After chest or belly surgery people breathe shallowly because it hurts, and their lungs suffer for it. I want us to make an incentive spirometer that a patient keeps at the bedside and takes home: breathe in slowly, see how much you got, try to beat the goal the nurse set. It's for one patient, has no battery, and has to be cheap. Plan on 500,000 a year.

It should read from 500 to 5000 mL in 250 mL steps, at least 4 mm apart, from either side. At a coached pace of about 350 mL/s I want the reading within 20% of the truth, and no more than 200 Pa of suction at the mouth, because these people are weak. It must also show the pace: 200 to 450 mL/s is good, and anything over 600 must clearly look too fast. It should be back at zero within 20 seconds. The nurse sets the goal with a thumb, with 5 N at most, and it stays put.

Patients hold it upright, about 250 mm from the mouth, by a handle that takes four adult fingers and a 100 N clench. Keep it under 300 g. The body can be 180 mm wide and 70 mm deep, and 220 mm high with everything stowed. What leads to the mouth may stick out, but it has to park on the unit and take a 10 N pull at its joints. The part in the mouth comes off for washing. It must stand on a 10 degree slope. We're a hospital-disposables firm with a clean room, a toolroom, moulding, thermoforming, welding, gluing, printing and packing. Our suppliers do tube, film, mesh, springs, turned parts and card.

The designer's answer:

**Five litres in a hand-sized body**

The first question is whether the patient's breath can simply lift a piston. If I spend the whole 220 mm of height on stroke, 5000 mL needs a bore of √(4 × 5,000,000 / (π × 220)) = 170 mm, and I have 70 mm of depth. A row of balls in tubes would fit, but it shows only flow, not volume. So I let most of the breath bypass the piston and draw a small, fixed share of it from above the piston. The piston then adds up that share.

I choose 11 mm of height for 500 mL. The 250 mL steps are 5.5 mm apart and the full scale is 110 mm. With a 50 mm bore the piston sweeps 1963 mm² × 110 mm = 216 mL, so the scale magnifies 5000 / 216 = 23 times. A floor at 9 mm, a 25 mm piston, the stroke and a dome stack up within a 182 mm body.

**Leakage decides the piston**

The piston has to rise on very little suction. A white polystyrene drum, 25 mm high with a 1.1 mm wall, weighs 6.9 g, so it lifts at 0.068 N / 1963 mm² = 35 Pa. A lip seal is out: 0.07 N of drag would stop the piston from falling back. I use a dry gap instead, 0.1 mm all round, over the full height of a parallel skirt.

At 35 Pa that gap leaks about 1.1 mL/s with the piston centred, and about 2.5 times as much, 2.7 mL/s, with it against the wall. At 370 mL/s the piston needs 370 / 23.1 = 16 mL/s, so the worst leak is 17% of that. A 35 mm bore would need only 7.8 mL/s and leak 1.9, which is 24%. The wide bore is worth its room.

Leakage grows with the cube of the gap. With 0.3 mm of play on the diameter instead of 0.2, a piston against the wall would leak 9 mL/s and the scale would read about 0.6 of the truth. Moulded pistons vary by ±0.12 mm, so they are sorted in 0.03 mm steps and matched to the gauged bore of each lot of shells, for 0.2 to 0.23 mm of play. That is a nuisance in production, but the alternative is a precision bore in every unit.

**One float shows the pace and offsets the piston's weight**

The share has to stay nearly fixed as the pace changes. A plain duct's drop grows with the square of the breath, and a small hole's flow with the root of the pressure across it, so the two together would keep the share, but for the 35 Pa that the piston takes. With only a duct that drops 53 Pa at 370 mL/s, the piston wouldn't lift below 370 × √(35 / 53) = 300 mL/s. So I add a nearly steady drop to carry the piston: a float in a widening tube. An orange-red polypropylene cup of 1.5 g with a 21 mm rim holds 0.0147 N / 346 mm² = 42 Pa. That is 7 Pa more than the piston needs, so the piston still moves on slow breaths.

The tube opens from 21.8 to 23.8 mm over a zone 36 mm high. The free ring round the rim, less its guides, grows from about 26 to 80 mm². I estimate 130 mL/s at the foot of the zone and 520 at its head. A bracket round all of it would approve breaths outside 200 to 450, so the bracket runs only from 6.5 to 29.5 mm up. Fins stop the float 11 mm below the passage to the duct, so a gasp can't shut the airway.

The inlet and the 8.4 mm square flow duct add an estimated 53 Pa at 370 mL/s, which makes 95 Pa in the hose port. The metering orifice sits in the port's floor and sees 95 − 35 = 60 Pa. Air then moves at 10 m/s, and through a 1.8 mm hole (2.54 mm²) with a discharge coefficient of 0.73 that gives 18.6 mL/s. Less the leak, 17.5 to 15.9 mL/s lift the piston, so it reads 1.09 to 0.99 of the breath. The duct's loss is only an estimate, so the orifice is formed by an exchangeable pin, sized at the tool's trials.

**Two shells and one weld**

I could buy clear tube for both chambers and close it with caps. Tube is round, but every duct then needs a joint. Instead I split the whole body front from back: cylinder, flow tube, ducts, rail, handle and foot are moulded in two halves. At 500,000 a year, two tools that open in a straight line are easily justified. Everything has to lie in the line of draw, so the vents, port, scale lines and ribs all face front or back, and the handle is cored from the weld face. Walls are 1.8 mm, and each half of the flat web is 2 mm.

The price is a bore made of two halves. Two 3 mm pilot pins, 151 mm apart, enter a hole and a slot with 0.04 mm of play, which lines the halves up within 0.02 mm. The material is clear polycarbonate, which welds well ultrasonically. SAN would be stiffer and cheaper, but its shells may crack in a fall from 1 m, and their edges can cut the patient. A 0.8 mm tongue with a 0.3 mm ridge runs in a 1 mm groove round both chambers and between the ducts, and the groove keeps flash out of the bore.

The piston rests on ledges 1 mm above the floor. About 0.6 mm of each of the six vents stays open below its skirt, some 35 mm² against the orifice's 2.5. Shelves stop it at 113 mm, just past the last line.

**Goal, grip and hose**

The goal marker is a polypropylene clip, 16 mm high, on a rail beside the cylinder. Only its 0.75 mm rear jaw springs; the stiff front jaw carries the pointer. The spring force is an estimated 2.4 N, and with friction of 0.35 on two faces the marker slides at 1.7 N when pushed in line with the rail. A 0.9 mm jaw of this height would press with about 4.2 N, and a thumb on the tab would then need 4.5.

A rigid mouth tube would fix the patient's posture, so I buy a corrugated EVA hose, 255 mm long, with stock 19 mm cuffs. The cuffs stretch over 1:40 spigots on the port and the mouthpiece. The free cuff, 21.5 mm wide, snaps between notch lips 21 mm apart. The mouthpiece is polypropylene, with a bought mesh disc heat-sealed into its shank to keep lint out of the breath.

Both shells first have their numerals pad-printed, a white patch and then the dark figures on it. Assembly then goes upward from the rear shell: piston and float in, front shell on, weld. Then the marker is snapped on through the handle opening, the unit is tilted to check that both moving parts run, and the hose is fitted. The screened mouthpiece goes in last.

**Against the brief**

- Scale: met. Lines run from 500 to 5000 mL on both sides, 5.5 mm apart where 4 is the least. The heavy lines leave a 14 mm gap, in which the numerals are printed on both shells, each to be read from its own side. They are 4 mm high, so four figures take about 12.5 mm. Through clear shells the far figures would show mirrored behind the near ones, so each number stands on an opaque white patch of 13.5 × 5 mm, which hides it from the other side and leaves the lines free.
- Reading within 20% at the coached pace: to be tested. I estimate 0.90 to 1.10 with matched pistons, and the orifice's tolerance adds about 4.5% either way. Below 250 mL/s and near 1000 the error can pass 15%, and under about 115 mL/s nothing rises.
- Suction: to be tested. The body takes an estimated 95 Pa and the mouthpiece's throat about 12; hose and screen come on top.
- Pace: to be tested on the first shells, since the flows are estimates and the margins thin. The float rises 36 mm between an estimated 130 and 520 mL/s, so 200 lifts it 36 × 70 / 390 = 6.5 mm and 450 lifts it 36 × 320 / 390 = 29.5 mm, and there the bracket begins and ends. At the float's upper stop the free ring is about 88 mm², which passes 520 × 88 / 80 = 570 mL/s. So at 600 the float should stand at that stop, 32 mm above the bracket.
- Return: to be tested. At 35 Pa the orifice and gap pass about 15 mL/s, so 216 mL takes 14 s.
- Goal marker: met by sum at the thumb tab, missed if pushed by the pointer. The tab's middle is 8 mm off the rail's line and takes 1.7 / (1 − 2 × 0.35 × 8 / 16) = 2.6 N. A clip only 8 mm high would take nearly 6 there, over the 5 allowed. Pushed by the pointer, the clip still cocks and locks. That stays open: the clip must become taller at the same jaw force, or the pointer shorter. Once set, the marker stays put: its own weight is about 0.01 N, against 1.7 N of friction.
- Size: met. The body is 159 mm wide and 62 mm deep, and about 190 mm high with the hose parked, within 180, 70 and 220. Hose and mouthpiece then reach about 107 mm in front of the weld plane and 86 mm behind it.
- Mass: estimated at some 220 g, to be weighed.
- Slope: met by sum. With the centre of mass at half height and 5 mm forward, it tips at atan(26 / 91) = 16 degrees, against the 10 asked.
- Handle: the opening is 153 × 23 mm, which takes four fingers, but the marker's tab leaves only 13.5 mm beside it, so at mid-scale the fingers must straddle it, and the 16 mm high clip, which stands 4 mm into the opening, takes some of their room: to be tested. If four fingers don't fit, the opening must widen, for which the body's width leaves 21 mm. For the clench, 100 N × 153 mm / 4 on a section of about 360 mm³ gives 11 MPa; the thin top bar takes 100 N × 153 mm / 8 on about 85 mm³, which gives 23. Polycarbonate bears about 60. Met by sum.
- Hose joints: estimated at 30 N against 10, to be tested.
- Reach: met. The 255 mm hose and the 68 mm of mouthpiece outside its cuff make about 320 mm, for a mouth 250 mm away.
- Washing: met; the mouthpiece pulls out.
- Cost: not costed. Sorting the pistons and the polycarbonate are the items to watch.

The weak spot is a fall: if a shell cracks, its edges can cut the patient. Polycarbonate is there to prevent that, at a higher price, but the shells have yet to pass a drop from 1 m.

Next:

1. Gauge the bore of the first polycarbonate shells and drop some units from 1 m. Holds up release.
2. Measure the float's heights at 200, 450 and 600 mL/s on those shells, and correct the bracket or the tube's bore if they are off. Holds up release.
3. Change the marker so that it also slides when pushed by the pointer, then try it with nurses, and the grip with patients. Holds up release.

design.py (build123d, millimetres) builds the pieces and their assembly, and ends with product, the parts list, where each made piece names the folder of its shop programs. Its other words: bodies: what moves as one, the first standing still; joins: how the copies of a body hold; joints: a tree, each at 0 in the pose drawn; holds_by: the pair that keeps a setting, or hand, or load; flexible: thin and springy; stops: copies that meet at the end of a range; order: each copy with the way it comes from, and how far; show: about six seconds of the product at work; yearly: how many are made in a year; spec: the ratings, loads, sizes and flows of such a product; tolerances: datums, sizes and fits that matter, by piece.

FILE: design.py
"""Volumetric incentive spirometer, 5000 mL.

The shells are drawn lying on their weld face: y is the height above the floor (sizes named _AT),
and z the depth from the weld (sizes named _DEEP). UPRIGHT stands them up.
"""
from functools import cache
from math import acos, degrees, radians, tan

from build123d import *


# The float (1.5 g, 42 Pa) hovers in its zone on breaths of 130 to 520 mL/s. At 370 mL/s it, the inlet and the flow duct hold 95 Pa of suction.
# The piston (6.9 g) lifts at 35 Pa, and the orifice passes 18.6 mL/s. Of these 1.1 leak past a centred piston and 2.7 past one that lies
# against the wall; the rest raise it, so 216 mL of stroke read 5000 mL. The float's 7 Pa over the piston make up for the leak on slow breaths:
# from 250 to 520 mL/s the scale reads 0.99 to 1.13 of the breath, and the piston starts at 115 mL/s. Let go, it sinks in 13 to 14 s.

# Shells
WIDTH, HEIGHT, CORNER_R = 156, 182, 18
WALL, WEB, RIB = 1.8, 2, 1.2  # WEB is one shell's share of the flat plate
DRAFT, FINE_DRAFT = 1, 0.6
FOOT_L, FOOT_DEEP, FOOT_H, FOOT_R = 159, 31, 9, 28
FOOT_TAPER, FOOT_EDGE_R, FOOT_PAD = 3, 2.5, 3
RELIEF_L, RELIEF_H = 74, 2.5
FLANGE_W, FLANGE_H = 1.5, 0.4  # a low step outside the weld round both chambers, on which the horn bears
NOTCH_AT, NOTCH_D, NOTCH_LIP_R = 177, 22, 1.5  # its lips are closer than the cuff is wide

# Volume cylinder and its scale
CYL_X, BORE, DOME_AT = 4.5, 50, 151
BORE_EASE = 0.01  # wider at the dome, so that the piston never rises into a tighter place
WALL_EASE = 0.04  # the outside widens a little more, so that the melt runs from thick to thin
ZERO_AT, SCALE_STEP, SCALE_STEPS = 35, 11, 10  # 500 mL a step
TICK_L, TICK_ENDS, TICK_HEAVY, TICK_FINE, TICK_DEPTH = 28, (5.5, 8.5), 1.2, 0.6, 0.3
VENT_W, VENT_H, VENT_PITCH, VENT_AT = 9.5, 4, 16, 11.5  # they open under the resting piston
SHELF_X, SHELF_W, SHELF_DEEP, STROKE = 22, 5, 11.5, 113

# Flow tube
TUBE_X, TUBE_FOOT_D, TUBE_HEAD_D = -60, 20.4, 24.4
REST_AT, FIN_H, FIN_TIP_DEEP = 40, 17, 3
FLOAT_TRAVEL = 62
ZONE_H, ZONE_W = 36, 8.5
PACE_FOOT, PACE_HEAD = 6.5, 29.5  # the float's estimated rise at 200 and 450 mL/s, between which the bracket stands
ZONE_FOOT_D, ZONE_HEAD_D = 21.8, 23.8  # the bore widens fastest over the zone
GUIDE_T, GUIDE_GAP, INLET_D = 1, 0.3, 13

# Port and ducts
PORT_X, PORT_AT = -33.5, 67
DUCT_X, DUCT_DEEP, DUCT_FLOOR_AT = -41, 6, 57
FLOW_DUCT_W, VOLUME_DUCT_W, LAND = 8.4, 5.3, 2.6
CROSSING_AT, CROSSING_H = 149, 11
DOME_PASSAGE_AT = 153
ORIFICE_D, ORIFICE_OFFSET = 1.8, 6.6  # in the floor of the port, off its axis; its pin is sized at the tool's trials
# Spigots for the cuffs of a 19 mm breathing tube. They taper 1:40 like ISO 5356-1 cones, but are not of that standard's sizes
SPIGOT_D, SPIGOT_L, SPIGOT_TAPER, PORT_BORE = 19, 18, 1 / 40, 16
RING_FROM_TIP, RING_R, RING_H = 3, 1, 0.2  # a ring on the mouthpiece's shank holds the cuff

# Ultrasonic weld: a ridged tongue in a groove round the airways, and plain ridges on the handle.
# The ridges melt away in the weld, but are drawn as moulded, RIDGE_H into the rear shell
SEAM_OFFSET, SEAM_DIP_R, KEY_AT, KEY_X, KEY_L = 3, 15.5, 177, 26, 13
TONGUE_W, TONGUE_H, GROOVE_W, RIDGE_W, RIDGE_H = 0.8, 0.7, 1, 0.5, 0.3
PILOT_X, PILOTS_AT, PILOT_D, PILOT_L, PILOT_PLAY, PILOT_SLOT = 37, (20, 171), 3, 1.8, 0.04, 4  # they line up the halves of the bore

# Handle and rail
HANDLE_X, HANDLE_DEEP, HANDLE_TOP_DEEP, HANDLE_BEND_AT, HANDLE_EDGE_R = 47, 10.5, 5.5, 162, 2
OPENING_X, OPENING_W, OPENING_AT, OPENING_H = 43, 23, 22, 153
GRIP_RIB_FRONT_AT, GRIP_RIB_REAR_AT = 111, 76
RAIL_T, RAIL_DEEP, RAIL_FOOT_AT, RAIL_HEAD_AT = 2.4, 4.2, 32.5, 164.5
RAIL_STOP_W, RAIL_STOP_H, RAIL_STOP_DEEP = 4.5, 2, 6.2  # deep enough to meet the marker's jaws

# Piston
PISTON_H, PISTON_EDGE_R, BAND_AT, BAND_H, BAND_LINE = 25, 0.6, 11.5, 5, 0.15
# Pistons are sorted by diameter in steps of 0.03, and matched to the gauged bore of each lot of shells for 0.2 to 0.23 of play.
PISTON_GAP, PISTON_WALL, PISTON_FLAT = 0.1, 1.1, 0.05  # the wall sets its weight; two flats keep the mould's split lines off the bore

# Float
FLOAT_H, FLOAT_RIM_D, FLOAT_RIM_H, FLOAT_TOP_D, FLOAT_FOOT_D, FLOAT_FOOT_R = 36, 21, 3.5, 19.2, 17.6, 2
FLOAT_WALL, FLOAT_FLOOR = 0.7, 0.9  # they set the float's weight

# Marker
MARKER_H, JAW_T, JAW_ROOM, JAW_REACH = 16, 0.75, 0.8, 5.8  # a lower clip cocks under the thumb
JAW_PINCH, BARB, HOOK = 0.4, 0.7, 0.8  # the rear jaw is drawn as moulded, JAW_PINCH into the rail
SPINE_GAP, SHOE_T, SHOE_END, NECK_T, MARKER_PLAY = 3.2, 1.6, 3.6, 1.3, 0.2
POINTER_X, POINTER_DEEP, POINTER_TIP_H, POINTER_T = 26, 19.5, 2, 1.6
TAB_L, TAB_W, TAB_T = 5.5, 7.5, 2
GOAL_AT = 80

# Hose
HOSE_D, HOSE_ROOT_D, HOSE_RIBS, CUFF_L, CUFF_D, CUFF_TILT = 24.5, 20.5, 52, 21, 21.5, 1.5
HOSE_WALL, CUFF_GRIP = 0.6, 0.5  # the cuffs are CUFF_GRIP smaller than the spigots, and stretch
HOSE_LOOP = [(-74, 80), (-94.5, 115), (-70, 158)]  # y and z of its middle line
PARKED_Y = -3

# Mouthpiece
MOUTH_L, SHANK_L, RAMP_L, BLADE_W, BLADE_H, BEAD, BEAD_L = 83, 38, 19, 27, 10.5, 0.8, 2.5
FLARE_START, FLARE_END = 44, 62
MOUTH_WALL, THROAT, SHANK_BORE = 1.4, 53, 15.8
SHANK_IN = 15  # it ends short of the notch, where the cuff is free to give
SCREEN_D, SCREEN_T, SCREEN_PITCH, SEAT_D, SEAT_DEEP = 17, 0.3, 2, 17.2, 0.6

UPRIGHT = Rot(90, 0, 0)
TUBE_DOME_AT, FLOAT_TOP_AT, PISTON_AT = HEIGHT - CORNER_R, REST_AT + FLOAT_H, ZERO_AT - PISTON_H
DIVIDER_X = DUCT_X + WALL + FLOW_DUCT_W + LAND / 2
DUCT_END_X = DIVIDER_X + LAND / 2 + VOLUME_DUCT_W
FREE_CUFF = Pos(PORT_X, PARKED_Y, NOTCH_AT) * Rot(CUFF_TILT - 90, 0, 0)  # at the last rib, z along the cuff
SHANK_END = FREE_CUFF * Pos(0, 0, CUFF_L - SHANK_IN)

# The weld runs over both domes and dips under the notch, on an arc that touches both.
TUBE_DOME, CYL_DOME = Vector(TUBE_X, TUBE_DOME_AT), Vector(CYL_X, DOME_AT)
TUBE_SEAM_R, CYL_SEAM_R = TUBE_HEAD_D / 2 + SEAM_OFFSET, BORE / 2 + SEAM_OFFSET
SPAN, NEAR, FAR = CYL_DOME - TUBE_DOME, TUBE_SEAM_R + SEAM_DIP_R, CYL_SEAM_R + SEAM_DIP_R
DIP_ANGLE = degrees(acos((NEAR**2 + SPAN.length**2 - FAR**2) / (2 * NEAR * SPAN.length)))
DIP = TUBE_DOME + SPAN.normalized().rotate(Axis.Z, DIP_ANGLE) * NEAR


def slope(angle):
    return tan(radians(angle))


def patch(x0, x1, y0, y1):
    """A rectangle between two x and two y."""
    return Face(Wire.make_polygon([(x0, y0), (x1, y0), (x1, y1), (x0, y1)]))


def rib(x0, x1, y0, y1, root, tip=0):
    """A drafted block that stands from the depth root to the depth tip, where it has the given size."""
    grow = (root - tip) * slope(FINE_DRAFT)
    foot_print = Pos(0, 0, -root) * patch(x0 - grow, x1 + grow, y0 - grow, y1 + grow)
    return Solid.extrude_taper(foot_print, (0, 0, root - tip), FINE_DRAFT).mirror(Plane.XY)


def chamber(x, *stations):
    """The front half of a round chamber through stations (diameter, height), domed over the last."""
    side = [(x + d / 2, at) for d, at in stations]
    r, dome_at = stations[-1][0] / 2, stations[-1][1]
    with BuildPart() as body:
        with BuildSketch():
            with BuildLine():
                Polyline((x, dome_at + r), (x, side[0][1]), *side)
                CenterArc((x, dome_at), r, 0, 90)
            make_face()
        revolve(axis=Axis((x, 0, 0), (0, -1, 0)), revolution_arc=180)
    return body.part


def cylinder(grow=0):
    return chamber(CYL_X, (BORE + 2 * grow, FOOT_H - 1), (BORE + BORE_EASE + (2 * grow + WALL_EASE if grow else 0), DOME_AT))


def flow_tube(grow=0, zone=()):
    return chamber(TUBE_X, (TUBE_FOOT_D + 2 * grow, FOOT_H - 1), *zone, (TUBE_HEAD_D + 2 * grow, TUBE_DOME_AT))


def foot(inset=0):
    """The front half of the round-ended foot: its outside, or the room under it."""
    x, y, lean = FOOT_L / 2 - inset, FOOT_DEEP - inset, slope(FOOT_TAPER)
    with BuildPart() as body:
        with BuildSketch() as plan:
            Polygon((-x + y * lean, -y), (x - y * lean, -y), (x + y * lean, y), (-x - y * lean, y), align=None)
            fillet(plan.vertices().group_by(Axis.Y)[0], FOOT_R - inset)
        extrude(amount=FOOT_H + 1, taper=FOOT_TAPER)
        split(bisect_by=Plane((0, 0, FOOT_H - inset), z_dir=(0, -slope(FINE_DRAFT), 1)), keep=Keep.BOTTOM)
        fillet(body.faces().sort_by(Axis.Z)[-1].edges(), max(FOOT_EDGE_R - inset, WALL / 3))
        split(bisect_by=Plane.XZ)
    return UPRIGHT.inverse() * body.part


def opening_outline(grow=0):
    with BuildSketch() as outline:
        with Locations((OPENING_X + OPENING_W / 2, OPENING_AT + OPENING_H / 2)):
            SlotOverall(OPENING_H + 2 * grow, OPENING_W + 2 * grow, rotation=90)
    return outline.sketch


def opening():
    """The opening for the fingers, narrowest at the weld."""
    with BuildPart() as body:
        with BuildSketch(Plane.XY.offset(-HANDLE_DEEP)):
            add(opening_outline(HANDLE_DEEP * slope(DRAFT)))
        extrude(amount=HANDLE_DEEP, taper=DRAFT)
    return body.part.mirror(Plane.XY)


def handle_slope(inset=0):
    """The handle thins toward its top bar."""
    return Plane((0, HANDLE_BEND_AT, HANDLE_DEEP - inset), z_dir=(0, HANDLE_DEEP - HANDLE_TOP_DEEP, HEIGHT - HANDLE_BEND_AT))


def handle():
    """The C-shaped handle, still solid."""
    with BuildPart() as body:
        with BuildSketch() as outline:
            add(patch(0, WIDTH / 2, FOOT_H - 1, HEIGHT))
            fillet(outline.vertices().sort_by_distance((WIDTH, HEIGHT))[0], CORNER_R)
        extrude(amount=HANDLE_DEEP, taper=DRAFT)
        split(bisect_by=handle_slope(), keep=Keep.BOTTOM)
        add(opening(), mode=Mode.SUBTRACT)
        rim = [e for e in body.edges() if e.center().Z > HANDLE_TOP_DEEP - 1 and e.center().X > 1 and e.center().Y > FOOT_H]
        fillet([e for e in rim if abs(e.center().Y - HANDLE_BEND_AT) > 0.1], HANDLE_EDGE_R)
        split(bisect_by=Plane((HANDLE_X, 0, 0), z_dir=(1, 0, -slope(DRAFT))))
    return body.part


def handle_hollow(rib_at):
    """The room in the handle, parted by a cross rib."""
    with BuildPart() as body:
        with BuildSketch() as outline:
            add(patch(HANDLE_X + WALL, WIDTH / 2 - WALL, FOOT_H, HEIGHT - WALL))
            fillet(outline.vertices().sort_by_distance((WIDTH, HEIGHT))[0], CORNER_R - WALL)
            add(opening_outline(WALL), mode=Mode.SUBTRACT)
            add(patch(HANDLE_X, WIDTH, rib_at - RIB / 2, rib_at + RIB / 2), mode=Mode.SUBTRACT)
        extrude(amount=HANDLE_DEEP - WALL, taper=DRAFT)
        split(bisect_by=handle_slope(WALL), keep=Keep.BOTTOM)
    return body.part


@cache
def airways():
    """All the rooms that air passes, on one side of the weld."""
    left, fin_root = DUCT_X + WALL, TUBE_HEAD_D / 2
    with BuildPart() as air:
        add([cylinder(), flow_tube(zone=[(ZONE_FOOT_D, FLOAT_TOP_AT), (ZONE_HEAD_D, FLOAT_TOP_AT + ZONE_H)])])
        split(bisect_by=Plane((0, FOOT_H, 0), z_dir=(0, 1, -slope(FINE_DRAFT))))
        # Ledges on which the piston rests, and shelves that stop it under the dome
        lean, stop_at = SHELF_DEEP * slope(FINE_DRAFT), ZERO_AT + STROKE
        for x in (CYL_X + SHELF_X, CYL_X - SHELF_X - SHELF_W):
            add(rib(x, x + SHELF_W, FOOT_H - 1, PISTON_AT - lean, BORE / 2), mode=Mode.SUBTRACT)
            add(rib(x, x + SHELF_W, stop_at + lean, stop_at + lean + RIB, BORE / 2), mode=Mode.SUBTRACT)
        # Fins under the float, and above it
        for at, way, reach in ((REST_AT, -1, FLOAT_FOOT_D / 2 - FLOAT_FOOT_R), (FLOAT_TOP_AT + FLOAT_TRAVEL, 1, FLOAT_RIM_D / 2)):
            for deep, thick, high in ((FIN_TIP_DEEP, RIB - 0.3, RIB), (fin_root, RIB, FIN_H)):
                edge = at + way * (reach - deep) * slope(FINE_DRAFT)
                with BuildSketch(Plane.XY.offset(deep)):
                    with Locations((TUBE_X, edge + way * high / 2)):
                        Rectangle(thick, high)
            loft(mode=Mode.SUBTRACT)
        # A rail and two flats keep the float's rim in the middle of the widening tube
        guide_r, low, high = FLOAT_RIM_D / 2 + GUIDE_GAP, FLOAT_TOP_AT - RIB, FLOAT_TOP_AT + FLOAT_TRAVEL + RIB
        add(rib(TUBE_X - GUIDE_T / 2, TUBE_X + GUIDE_T / 2, low, high, fin_root, guide_r), mode=Mode.SUBTRACT)
        for x in (TUBE_X + guide_r, TUBE_X - guide_r - WALL):
            add(rib(x, x + WALL, low, high, fin_root), mode=Mode.SUBTRACT)
        # The flow duct turns off into the head of the flow tube; the volume duct into the dome
        with BuildSketch():
            add(patch(left, DUCT_END_X, DUCT_FLOOR_AT, CROSSING_AT + CROSSING_H))
            add(patch(TUBE_X, left, CROSSING_AT, CROSSING_AT + CROSSING_H))
            add(patch(DUCT_END_X, CYL_X, DOME_PASSAGE_AT, CROSSING_AT + CROSSING_H))
            add(patch(DIVIDER_X - LAND / 2, DIVIDER_X + LAND / 2, FOOT_H, HEIGHT), mode=Mode.SUBTRACT)
            with Locations(DIP):
                Circle(SEAM_DIP_R + LAND, mode=Mode.SUBTRACT)
            add(patch(left, DUCT_END_X, FOOT_H, DUCT_FLOOR_AT - LAND))  # cores out the web under the port
        extrude(amount=DUCT_DEEP - WALL, taper=DRAFT)
        # The inlet, and a vent for the room under the port, open under the foot
        for x, d in ((TUBE_X, INLET_D), (PORT_X, DUCT_DEEP)):
            with Locations((x, FOOT_H - WALL / 2)):
                Cylinder(d / 2, 2 * WALL, rotation=(90, 0, 0))
        split(bisect_by=Plane.XY)
    return air.part


def ticks():
    """The engraved lines of the volume scale, and the bracket that marks a good pace. The numerals are printed."""
    left, right = CYL_X - TICK_L / 2, CYL_X + TICK_L / 2
    pace_low, pace_high = FLOAT_TOP_AT + PACE_FOOT, FLOAT_TOP_AT + PACE_HEAD
    with BuildPart() as lines:
        with BuildSketch(Plane.XY.offset(DUCT_DEEP)):
            with Locations(*[(0, ZERO_AT + SCALE_STEP * (n + 1)) for n in range(SCALE_STEPS)]):
                add(patch(left, left + TICK_ENDS[0], -TICK_HEAVY / 2, TICK_HEAVY / 2))
                add(patch(right - TICK_ENDS[1], right, -TICK_HEAVY / 2, TICK_HEAVY / 2))
            with Locations(*[(CYL_X, ZERO_AT + SCALE_STEP * (n + 0.5)) for n in range(1, SCALE_STEPS)]):
                Rectangle(TICK_L, TICK_FINE)
            add(patch(TUBE_X - ZONE_W, TUBE_X, pace_low, pace_high))
            add(patch(TUBE_X - ZONE_W + TICK_HEAVY, TUBE_X, pace_low + TICK_HEAVY, pace_high - TICK_HEAVY), mode=Mode.SUBTRACT)
        extrude(amount=BORE / 2)
        add([cylinder(WALL - TICK_DEPTH), flow_tube(WALL - TICK_DEPTH)], mode=Mode.SUBTRACT)
    return lines.part


def straight(start, end):
    return Wire.make_polygon((start, end), close=False)


def airway_seams():
    """The weld lines that seal the airways, and a short key beside the handle."""
    left, right, low = TUBE_X - TUBE_SEAM_R, CYL_X + CYL_SEAM_R, FOOT_H - WALL / 3
    tube_land, cyl_land, floor = DUCT_X - WEB, (DUCT_END_X + CYL_X - BORE / 2) / 2, DUCT_FLOOR_AT - LAND / 2
    with BuildLine() as outer:
        Line((left, low), (left, TUBE_DOME_AT))
        dip = RadiusArc(TUBE_DOME + (DIP - TUBE_DOME) * TUBE_SEAM_R / NEAR, CYL_DOME + (DIP - CYL_DOME) * CYL_SEAM_R / FAR, -SEAM_DIP_R)
        TangentArc((left, TUBE_DOME_AT), dip @ 0, tangent=(0, 1))
        TangentArc(dip @ 1, (right, DOME_AT), tangent=dip % 1)
        Line((right, DOME_AT), (right, low))
    return [
        outer.wire(),
        straight((tube_land, low), (tube_land, CROSSING_AT - WEB)),
        straight((cyl_land, low), (cyl_land, DOME_AT)),
        straight((DIVIDER_X, floor), (DIVIDER_X, DIP.Y - SEAM_DIP_R + RIDGE_W)),
        straight((tube_land, floor), (cyl_land, floor)),
        straight((KEY_X, KEY_AT), (KEY_X + KEY_L, KEY_AT)),
    ]


def handle_seams():
    """The weld lines along the middle of the handle's walls."""
    x, top, low, inner = (WIDTH - WALL) / 2, HEIGHT - WALL / 2, FOOT_H - WALL / 2, OPENING_X + OPENING_W + WALL / 2
    with BuildLine() as rim:
        FilletPolyline((x, FOOT_H), (x, top), (HANDLE_X, top), radius=CORNER_R - WALL / 2)
    return [rim.wire(), straight((inner, RAIL_FOOT_AT + WEB), (inner, HANDLE_BEND_AT)), straight((CYL_X + BORE / 2 + 2 * SEAM_OFFSET, low), (x, low))]


def beads(paths, half_section):
    """A symmetric section, given as (across, depth), run along weld lines."""
    with BuildPart() as body:
        for path in paths:
            with BuildSketch(Plane(path @ 0, x_dir=Vector(0, 0, 1).cross(path % 0), z_dir=path % 0)):
                Polygon(*half_section, *[(-w, deep) for w, deep in reversed(half_section) if w], align=None)
            sweep(path=path)
    return body.part

@cache
def half_shell():
    """What the front and the rear shell have in common."""
    with BuildPart() as shell:
        # Flat plate, with the notch that parks the hose
        with BuildSketch() as plate:
            add(patch(-WIDTH / 2, HANDLE_X + WALL / 2, FOOT_H - 1, HEIGHT))
            fillet(plate.vertices().sort_by_distance((-WIDTH, HEIGHT))[0], CORNER_R)
            with Locations((PORT_X, NOTCH_AT)):
                Circle(NOTCH_D / 2, mode=Mode.SUBTRACT)
            fillet(plate.vertices().group_by(Axis.Y)[-1].sort_by_distance((PORT_X, HEIGHT))[:2], NOTCH_LIP_R)
        extrude(amount=WEB, taper=DRAFT)
        # Flange under the weld round both chambers
        with BuildSketch():
            with BuildLine():
                seam = airway_seams()[0]
                add([seam, straight(seam @ 1, seam @ 0)])
            make_face()
            offset(amount=FLANGE_W, kind=Kind.INTERSECTION)
        extrude(amount=WEB + FLANGE_H, taper=DRAFT)
        # Rail, with a stop at each end
        with BuildSketch():
            add(patch(OPENING_X - RAIL_T, OPENING_X + 1, RAIL_FOOT_AT - 1, RAIL_HEAD_AT + 1))
        extrude(amount=RAIL_DEEP, taper=DRAFT)
        with BuildSketch():
            for at in (RAIL_FOOT_AT - RAIL_STOP_H, RAIL_HEAD_AT):
                add(patch(OPENING_X - RAIL_STOP_W, OPENING_X + 2, at, at + RAIL_STOP_H))
        extrude(amount=RAIL_STOP_DEEP, taper=FINE_DRAFT)
        add(opening(), mode=Mode.SUBTRACT)
        # Raised web that holds the ducts
        with BuildSketch():
            add(patch(DUCT_X, CYL_X, FOOT_H - 1, CROSSING_AT))
            add(patch(TUBE_X, CYL_X, CROSSING_AT - WALL, CROSSING_AT + CROSSING_H + WALL))
            with Locations(DIP):
                Circle(SEAM_DIP_R + LAND - WALL, mode=Mode.SUBTRACT)
        extrude(amount=DUCT_DEEP, taper=DRAFT)
        add([cylinder(WALL), flow_tube(WALL), handle(), foot()])
        add([airways(), foot(WALL)], mode=Mode.SUBTRACT)
        add(ticks(), mode=Mode.SUBTRACT)
        for x in (CYL_X - VENT_PITCH, CYL_X, CYL_X + VENT_PITCH):
            vent = rib(x - VENT_W / 2, x + VENT_W / 2, VENT_AT - VENT_H / 2, VENT_AT + VENT_H / 2, FOOT_DEEP, SHELF_DEEP + 1)
            add(vent, mode=Mode.SUBTRACT)
        # The skirt stands on its outer corners, and its relief lets air in under the foot
        with BuildSketch(Plane.XY.offset(FOOT_DEEP)):
            Trapezoid(RELIEF_L, RELIEF_H, 60, align=(Align.CENTER, Align.MIN))
        extrude(amount=-2 * WALL, mode=Mode.SUBTRACT)
        split(bisect_by=Plane((0, 0, FOOT_DEEP - FOOT_PAD), z_dir=(0, 1, slope(FINE_DRAFT))))
    return shell.part

def port_bore():
    """The bore of the port. Its floor has a window to the flow duct, and the metering orifice to the volume duct."""
    length = WALL + SPIGOT_L
    with BuildPart() as bore:
        with Locations((PORT_X, PORT_AT, DUCT_DEEP - WALL)):
            Cone(PORT_BORE / 2 - length * slope(FINE_DRAFT), PORT_BORE / 2, length, align=(Align.CENTER, Align.CENTER, Align.MIN))
        with BuildSketch(Plane.XY.offset(DUCT_DEEP - WALL)):
            add(patch(DIVIDER_X - LAND / 4, CYL_X, DUCT_FLOOR_AT, PORT_AT + PORT_BORE))
            with Locations((PORT_X + ORIFICE_OFFSET, PORT_AT)):
                Circle(ORIFICE_D / 2, mode=Mode.SUBTRACT)
        extrude(amount=WALL, mode=Mode.SUBTRACT)
    return bore.part


def pilot_holes():
    """A round hole for the lower pilot pin, and an upright slot for the upper."""
    with BuildPart() as holes:
        with BuildSketch():
            with Locations((PILOT_X, PILOTS_AT[0])):
                Circle((PILOT_D + PILOT_PLAY) / 2)
            with Locations((PILOT_X, PILOTS_AT[1])):
                SlotOverall(PILOT_SLOT, PILOT_D + PILOT_PLAY, rotation=90)
        extrude(amount=WEB)
    return holes.part


def groove():
    """The groove that takes the tongue and keeps flash out of the airways."""
    return beads(airway_seams(), [(GROOVE_W / 2, 0), (GROOVE_W / 2, TONGUE_H)])


def make_front_shell():
    """The half with the hose port, the pilot pins, the tongue and the weld ridges."""
    tip = DUCT_DEEP + SPIGOT_L
    with BuildPart() as shell:
        with Locations((PORT_X, PORT_AT, tip / 2)):
            Cone((SPIGOT_D + tip * SPIGOT_TAPER) / 2, SPIGOT_D / 2, tip)
        chamfer(shell.faces().sort_by(Axis.Z)[-1].edges(), 0.5)
        add(airways(), mode=Mode.SUBTRACT)
        add(half_shell())
        add([port_bore(), handle_hollow(GRIP_RIB_FRONT_AT)], mode=Mode.SUBTRACT)
        with Locations(*[(PILOT_X, at) for at in PILOTS_AT]):
            Cylinder(PILOT_D / 2, PILOT_L, align=(Align.CENTER, Align.CENTER, Align.MAX))
        chamfer(shell.edges().group_by(Axis.Z)[0], 0.4)
        add(beads(airway_seams(), [(TONGUE_W / 2, 0), (TONGUE_W / 2, -TONGUE_H), (RIDGE_W / 2, -TONGUE_H), (0, -TONGUE_H - RIDGE_H)]))
        add(beads(handle_seams(), [(RIDGE_W / 2, 0), (0, -RIDGE_H)]))
    return shell.part


def make_rear_shell():
    """The mirrored half, with the groove and the pilot holes."""
    with BuildPart() as shell:
        add(half_shell())
        add([handle_hollow(GRIP_RIB_REAR_AT), groove(), pilot_holes()], mode=Mode.SUBTRACT)
    return shell.part.mirror(Plane.XY)


def make_piston():
    """A drum, open below. Its side is parallel, so that it seals over its whole height; two fine lines edge its band."""
    def line(z):
        return (r, z - 2 * BAND_LINE), (r - BAND_LINE, z), (r, z + 2 * BAND_LINE)

    r, ceiling = BORE / 2 - PISTON_GAP, PISTON_H - PISTON_WALL
    with BuildPart() as piston:
        with BuildSketch(Plane.XZ) as section:
            Polygon((0, ceiling), (r - PISTON_WALL - ceiling * slope(FINE_DRAFT), ceiling), (r - PISTON_WALL, 0), (r, 0),
                    *line(BAND_AT - BAND_H / 2), *line(BAND_AT + BAND_H / 2), (r, PISTON_H), (0, PISTON_H), align=None)
            fillet([v for v in section.vertices() if v.X > 0 and v.Y > BAND_AT + BAND_H], PISTON_EDGE_R)
        revolve(axis=Axis.Z)
        Box(2 * (r - PISTON_FLAT), 2 * BORE, 4 * PISTON_H, mode=Mode.INTERSECT)
    return piston.part


def make_float():
    """A tapered cup; its rim meters the air."""
    rim, top, low, neck = FLOAT_RIM_D / 2, FLOAT_TOP_D / 2, FLOAT_FOOT_D / 2, FLOAT_H - FLOAT_RIM_H
    mouth, lean = rim - FLOAT_WALL, FLOAT_RIM_H * slope(DRAFT)
    with BuildPart() as cup:
        with BuildSketch(Plane.XZ) as section:
            Polygon((0, 0), (low, 0), (top, neck - 1), (rim - lean, neck), (rim, FLOAT_H), (mouth, FLOAT_H), (mouth - lean, neck + FLOAT_WALL / 2),
                    (top - FLOAT_WALL, neck - 1 + FLOAT_WALL / 2), (low - FLOAT_WALL, FLOAT_FLOOR), (0, FLOAT_FLOOR), align=None)
            fillet(section.vertices().sort_by_distance((low, 0))[0], FLOAT_FOOT_R)
            fillet(section.vertices().sort_by_distance((low - FLOAT_WALL, FLOAT_FLOOR))[0], FLOAT_FOOT_R - FLOAT_WALL)
        revolve(axis=Axis.Z)
    return cup.part


def make_marker():
    """A clip round the rail, whose outer face is at x = 0. The stiff front jaw and the shoe carry the pointer; only the rear jaw springs."""
    inner, pad, shoe = RAIL_DEEP + JAW_ROOM, RAIL_DEEP - JAW_PINCH, MARKER_PLAY + SHOE_T
    outer, back, hook = inner + JAW_T, SPINE_GAP + JAW_T, -RAIL_T - MARKER_PLAY
    tip = Vector(POINTER_X - OPENING_X, -POINTER_DEEP)
    root = Vector(-JAW_REACH + POINTER_T, -inner)
    front_jaw = [(hook, -RAIL_DEEP), (hook, HOOK - RAIL_DEEP), (hook - 1, HOOK - RAIL_DEEP), (-JAW_REACH, 0.3 - inner), (-JAW_REACH, -outer), (back, -outer)]
    rear_jaw = [(back, outer), (-JAW_REACH, outer), (-JAW_REACH, inner - 0.3), (hook - 1, pad - BARB), (hook, pad - BARB),
                (hook, pad), (hook + 1.5, pad), (hook + 2.3, inner), (SPINE_GAP, inner), (SPINE_GAP, NECK_T / 2)]
    with BuildPart() as marker:
        with BuildSketch() as outline:
            Polygon(*front_jaw, *rear_jaw, (shoe, NECK_T / 2), (shoe, SHOE_END), (MARKER_PLAY, SHOE_END), (MARKER_PLAY, -RAIL_DEEP), align=None)
            fillet(outline.vertices().group_by(Axis.X)[-1], JAW_T + JAW_ROOM)
            fillet(outline.vertices().sort_by_distance((SPINE_GAP, inner))[0], JAW_ROOM)
            add(patch(shoe, SPINE_GAP, -RAIL_DEEP, -NECK_T / 2), mode=Mode.SUBTRACT)
        extrude(amount=MARKER_H / 2)
        draft(marker.faces().filter_by(Axis.Z, reverse=True), Plane.XY, FINE_DRAFT)
        # The pointer follows the cylinder and thins toward its tip
        reach = (tip - root).length
        with BuildSketch(Plane(root, x_dir=tip - root, z_dir=(tip - root).cross(Vector(0, 0, 1)))):
            Polygon((0, 0), (reach, 0), (reach, POINTER_TIP_H / 2), (0, MARKER_H / 2 - 0.1), align=None)
        extrude(amount=POINTER_T / 2, both=True)
        # Thumb tab
        with BuildSketch() as tab:
            add(patch(back - JAW_T / 2, back + TAB_L, -TAB_W / 2, TAB_W / 2))
            fillet(tab.vertices().group_by(Axis.X)[-1], TAB_W / 3)
        extrude(amount=TAB_T / 2)
        mirror(about=Plane.XY)
    return marker.part


def make_hose():
    """Corrugated breathing tube, bent as it is parked. Each cuff grips a spigot."""
    fast, free = Plane((PORT_X, -DUCT_DEEP - CUFF_L, PORT_AT), x_dir=(1, 0, 0), z_dir=(0, -1, 0)), Plane(FREE_CUFF)
    line = Spline(fast.origin, *[(PORT_X, y, z) for y, z in HOSE_LOOP], free.origin, tangents=(fast.z_dir, free.z_dir), tangent_scalars=(1, 1))
    steps = [(n + 1) / (2 * HOSE_RIBS + 2) for n in range(2 * HOSE_RIBS + 1)]
    waves = [(Plane(line @ t, x_dir=(1, 0, 0), z_dir=line % t), HOSE_D if n % 2 else HOSE_ROOT_D) for n, t in enumerate(steps)]
    throat = SPIGOT_D - CUFF_GRIP - (CUFF_L - SPIGOT_L) * SPIGOT_TAPER
    cuff = [(0, CUFF_D), (CUFF_L, CUFF_D), (CUFF_L, throat + CUFF_L * SPIGOT_TAPER), (0, throat)]
    # One skin runs from the last rib round the free cuff, back along the bore and round the other cuff
    skin = [waves[-1], *[(free.offset(z), d) for z, d in cuff], *[(at, d - 2 * HOSE_WALL) for at, d in reversed(waves)],
            *[(fast.offset(-z), d) for z, d in reversed(cuff)], waves[0]]
    with BuildPart() as hose:
        faces = Shell.make_loft([Wire.make_circle(d / 2, at) for at, d in skin], ruled=True).faces()
        for n in range(HOSE_RIBS):
            faces += Shell.make_loft([Wire.make_circle(d / 2, at) for at, d in waves[2 * n:2 * n + 3]]).faces()
        add(Solid(Shell(faces)))
    return hose.part


def ramps(start, r):
    """Two wedges that flatten a round shank of radius r, from start on."""
    drop, run = (SPIGOT_D - BLADE_H + 1) / 2 / RAMP_L, 1.5 * RAMP_L
    with BuildPart() as wedges:
        with BuildSketch(Plane.YZ):
            Polygon((r + run * drop, start - run), (r + run * drop, start + run), (r - run * drop, start + run), align=None)
            mirror(about=Plane.YZ)
        extrude(amount=SPIGOT_D, both=True)
    return wedges.part


def mouth_bores():
    """The two halves of the mouthpiece's bore, each widening from the throat to its own end. The shank's has the screen's seat."""
    wide = SHANK_BORE / 2
    narrow = wide - THROAT * slope(FINE_DRAFT)
    with BuildPart() as shank:
        Cone(wide, narrow, THROAT, align=(Align.CENTER, Align.CENTER, Align.MIN))
        Cylinder(SEAT_D / 2, SEAT_DEEP, align=(Align.CENTER, Align.CENTER, Align.MIN))
        add(ramps(SHANK_L, wide - SHANK_L * slope(FINE_DRAFT)), mode=Mode.SUBTRACT)
    with BuildPart() as blade:
        for at, w, h in ((THROAT, 2 * narrow - 1, BLADE_H - 0.8), (FLARE_END, BLADE_W - 2 - 2 * MOUTH_WALL, BLADE_H - 0.5), (MOUTH_L, BLADE_W - 2 * MOUTH_WALL, BLADE_H)):
            with BuildSketch(Plane.XY.offset(at)):
                SlotOverall(w, h - 2 * MOUTH_WALL)
        loft(ruled=True)
    return shank.part, blade.part


def make_mouthpiece():
    """Round shank, flat blade and a bead for the lips, along z."""
    r = (SPIGOT_D + SHANK_IN * SPIGOT_TAPER) / 2
    with BuildPart() as mouthpiece:
        with BuildSketch(Plane.XZ) as section:
            Polygon((0, 0), (SPIGOT_D / 2, 0), (r, SHANK_IN), (r, SHANK_L + RAMP_L), (0, SHANK_L + RAMP_L), align=None)
            chamfer(section.vertices().sort_by_distance((r, 0))[0], 0.3)
        revolve(axis=Axis.Z)
        with Locations((0, 0, RING_FROM_TIP)):
            Torus((SPIGOT_D + RING_FROM_TIP * SPIGOT_TAPER) / 2 + RING_H - RING_R, RING_R)
        add(ramps(SHANK_L, r), mode=Mode.SUBTRACT)
        for at, w, h in ((FLARE_START, SPIGOT_D - 1, BLADE_H - 0.8), (FLARE_END, BLADE_W - 2, BLADE_H - 0.5), (MOUTH_L - BEAD_L / 2, BLADE_W, BLADE_H)):
            with BuildSketch(Plane.XY.offset(at)):
                SlotOverall(w, h)
        loft(ruled=True)
        with BuildPart():
            with BuildSketch(Plane.XY.offset(MOUTH_L)):
                SlotOverall(BLADE_W + 2 * BEAD, BLADE_H + 2 * BEAD)
            bead = extrude(amount=-BEAD_L)
            fillet(bead.faces().filter_by(Axis.Z).edges(), BEAD - 0.1)
        add(list(mouth_bores()), mode=Mode.SUBTRACT)
    return mouthpiece.part


def make_screen():
    """A disc of woven mesh that keeps lint and chips out of the breath. Its weave is drawn coarse"""
    count = int(SCREEN_D / SCREEN_PITCH)
    meshes = [at for at in GridLocations(SCREEN_PITCH, SCREEN_PITCH, count, count) if at.position.length < (SHANK_BORE - SCREEN_PITCH) / 2]
    with BuildPart() as screen:
        with BuildSketch():
            Circle(SCREEN_D / 2)
            with Locations(*meshes):
                Rectangle(SCREEN_PITCH - SCREEN_T, SCREEN_PITCH - SCREEN_T, mode=Mode.SUBTRACT)
        extrude(amount=SCREEN_T)
    return screen.part


if __name__ == "__main__":
    assembly = Compound(children=[
        UPRIGHT * make_rear_shell(),  # Rear shell-1
        UPRIGHT * make_front_shell(),  # Front shell-1
        Pos(CYL_X, 0, PISTON_AT) * make_piston(),  # Piston-1
        Pos(TUBE_X, 0, REST_AT) * make_float(),  # Float-1
        Pos(OPENING_X, 0, GOAL_AT) * make_marker(),  # Marker-1
        Location() * make_hose(),  # Hose-1
        SHANK_END * make_mouthpiece(),  # Mouthpiece-1
        SHANK_END * Pos(0, 0, SEAT_DEEP - SCREEN_T) * make_screen(),  # Screen-1
    ])

MARKER_RANGE = [RAIL_FOOT_AT + MARKER_H / 2 - GOAL_AT, RAIL_HEAD_AT - MARKER_H / 2 - GOAL_AT]
product = {
    "name": "Incentive spirometer, 5000 mL",
    "yearly": 500000,
    "pieces": {
        "Rear shell": {"folder": "rear_shell", "material": "PC", "finish": "clear"},
        "Front shell": {"folder": "front_shell", "material": "PC", "finish": "clear"},
        "Piston": {"folder": "piston", "material": "PS", "finish": "white plastic"},
        "Float": {"folder": "float", "material": "PP", "finish": "#d23a1c plastic"},
        "Marker": {"folder": "marker", "material": "PP", "finish": "#d23a1c plastic", "flexible": True},  # only its thin rear jaw springs
        "Hose": {"bought": "corrugated EVA breathing tube, 19 mm cuffs, 255 mm", "material": "EVA", "finish": "#dcdcde plastic", "grams": 16, "flexible": True},
        "Mouthpiece": {"folder": "mouthpiece", "material": "PP", "finish": "#dcdcde plastic"},
        "Screen": {"bought": "woven PP mesh disc, 17 mm, 0.25 mm openings", "material": "PP", "finish": "white plastic"},
    },
    "bodies": {"body": ["Rear shell-1", "Front shell-1", "Hose-1", "Mouthpiece-1", "Screen-1"], "piston": ["Piston-1"], "float": ["Float-1"], "marker": ["Marker-1"]},
    "joins": [
        ["Front shell-1", "Rear shell-1", "weld"],  # ultrasonic
        ["Hose-1", "Front shell-1", "press"],  # the cuff is stretched over the port
        ["Mouthpiece-1", "Hose-1", "press"],  # likewise over the shank and its ring
        ["Screen-1", "Mouthpiece-1", "weld"],  # heat-sealed to its seat, onto which the breath presses it
    ],
    "joints": [
        {"name": "volume", "type": "slide", "on": "body", "moves": "piston", "at": [CYL_X, 0, ZERO_AT], "axis": [0, 0, 1], "range": [0, STROKE], "holds_by": "load"},
        {"name": "flow", "type": "slide", "on": "body", "moves": "float", "at": [TUBE_X, 0, FLOAT_TOP_AT], "axis": [0, 0, 1], "range": [0, FLOAT_TRAVEL], "holds_by": "load"},
        {"name": "goal", "type": "slide", "on": "body", "moves": "marker", "at": [OPENING_X - RAIL_T / 2, 0, GOAL_AT], "axis": [0, 0, 1], "range": MARKER_RANGE,
         "holds_by": ["Marker-1", "Rear shell-1"]},  # the rear jaw presses the rail against the front jaw
    ],
    "stops": [  # the rear shell has the same ledges, shelves, fins and rail stops, and shares each load
        *[{"joint": "volume", "at": end, "between": ["Piston-1", "Front shell-1"]} for end in (0, STROKE)],
        *[{"joint": "flow", "at": end, "between": ["Float-1", "Front shell-1"]} for end in (0, FLOAT_TRAVEL)],
        *[{"joint": "goal", "at": end, "between": ["Marker-1", "Front shell-1"]} for end in MARKER_RANGE],
    ],
    "spec": {
        "size": [FOOT_L, None, None],
        # 0.1 bar is the suction of the hardest breath: the airways are never above room pressure in use
        "flows": [{"of": "air", "bar": 0.1, "in": [TUBE_X, 0, FOOT_H + 2], "out": list((SHANK_END * Pos(0, 0, MOUTH_L - 3)).position), "open": {"flow": ZONE_H / 2}}],
        "loads": [
            {"on": "Hose-1", "newtons": 10, "way": [0, -1, 0], "at": [PORT_X, -DUCT_DEEP - CUFF_L, PORT_AT]},  # a pull on the cuff
            {"on": "Front shell-1", "newtons": 100, "way": [-1, 0, 0], "at": [WIDTH / 2, -HANDLE_DEEP / 2, HEIGHT / 2]},  # a hand on the grip
        ],
    },
    "tolerances": {  # the sizes that set the reading; the piston's band is before sorting
        "Front shell": {"features": [{"at": [PORT_X + ORIFICE_OFFSET, PORT_AT, DUCT_DEEP - WALL / 2], "d": ORIFICE_D, "size": [-0.035, 0.035]}]},
        "Piston": {"features": [{"at": [0, BORE / 2 - PISTON_GAP, BAND_AT], "size": [-0.12, 0.12]}]},
    },
    "order": [
        {"put": ["Rear shell-1"]},
        {"put": ["Piston-1", "Float-1"], "from": [0, -1, 0], "travel": 40},
        {"put": ["Front shell-1"], "from": [0, -1, 0], "travel": 40},
        {"put": ["Marker-1"], "path": [[7, 0, 0], [0, -30, 0]]},  # through the handle's opening, then snapped over the rail
        {"put": ["Hose-1"], "from": [0, -1, 0], "travel": 50},  # it goes on straight, and is then bent and clipped into the notch
        {"group": "mouthpiece", "steps": [{"put": ["Mouthpiece-1"]}, {"put": ["Screen-1"], "from": [0, -1, -slope(CUFF_TILT)], "travel": 10}]},
        {"put": ["@mouthpiece"], "from": [0, 1, slope(CUFF_TILT)], "travel": 30},
    ],
    "show": [
        {"move": {"goal": ZERO_AT + 8 * SCALE_STEP - GOAL_AT}, "seconds": 1},
        {"move": {"flow": ZONE_H / 2, "volume": SCALE_STEP / 2}, "seconds": 0.4},
        {"move": {"volume": 8 * SCALE_STEP}, "seconds": 2.4, "steady": True},
        {"move": {"flow": 0}, "seconds": 0.4},
        {"move": {"volume": 0}, "seconds": 1.5},
        {"move": {"goal": 0}, "seconds": 0.7},
    ],
}
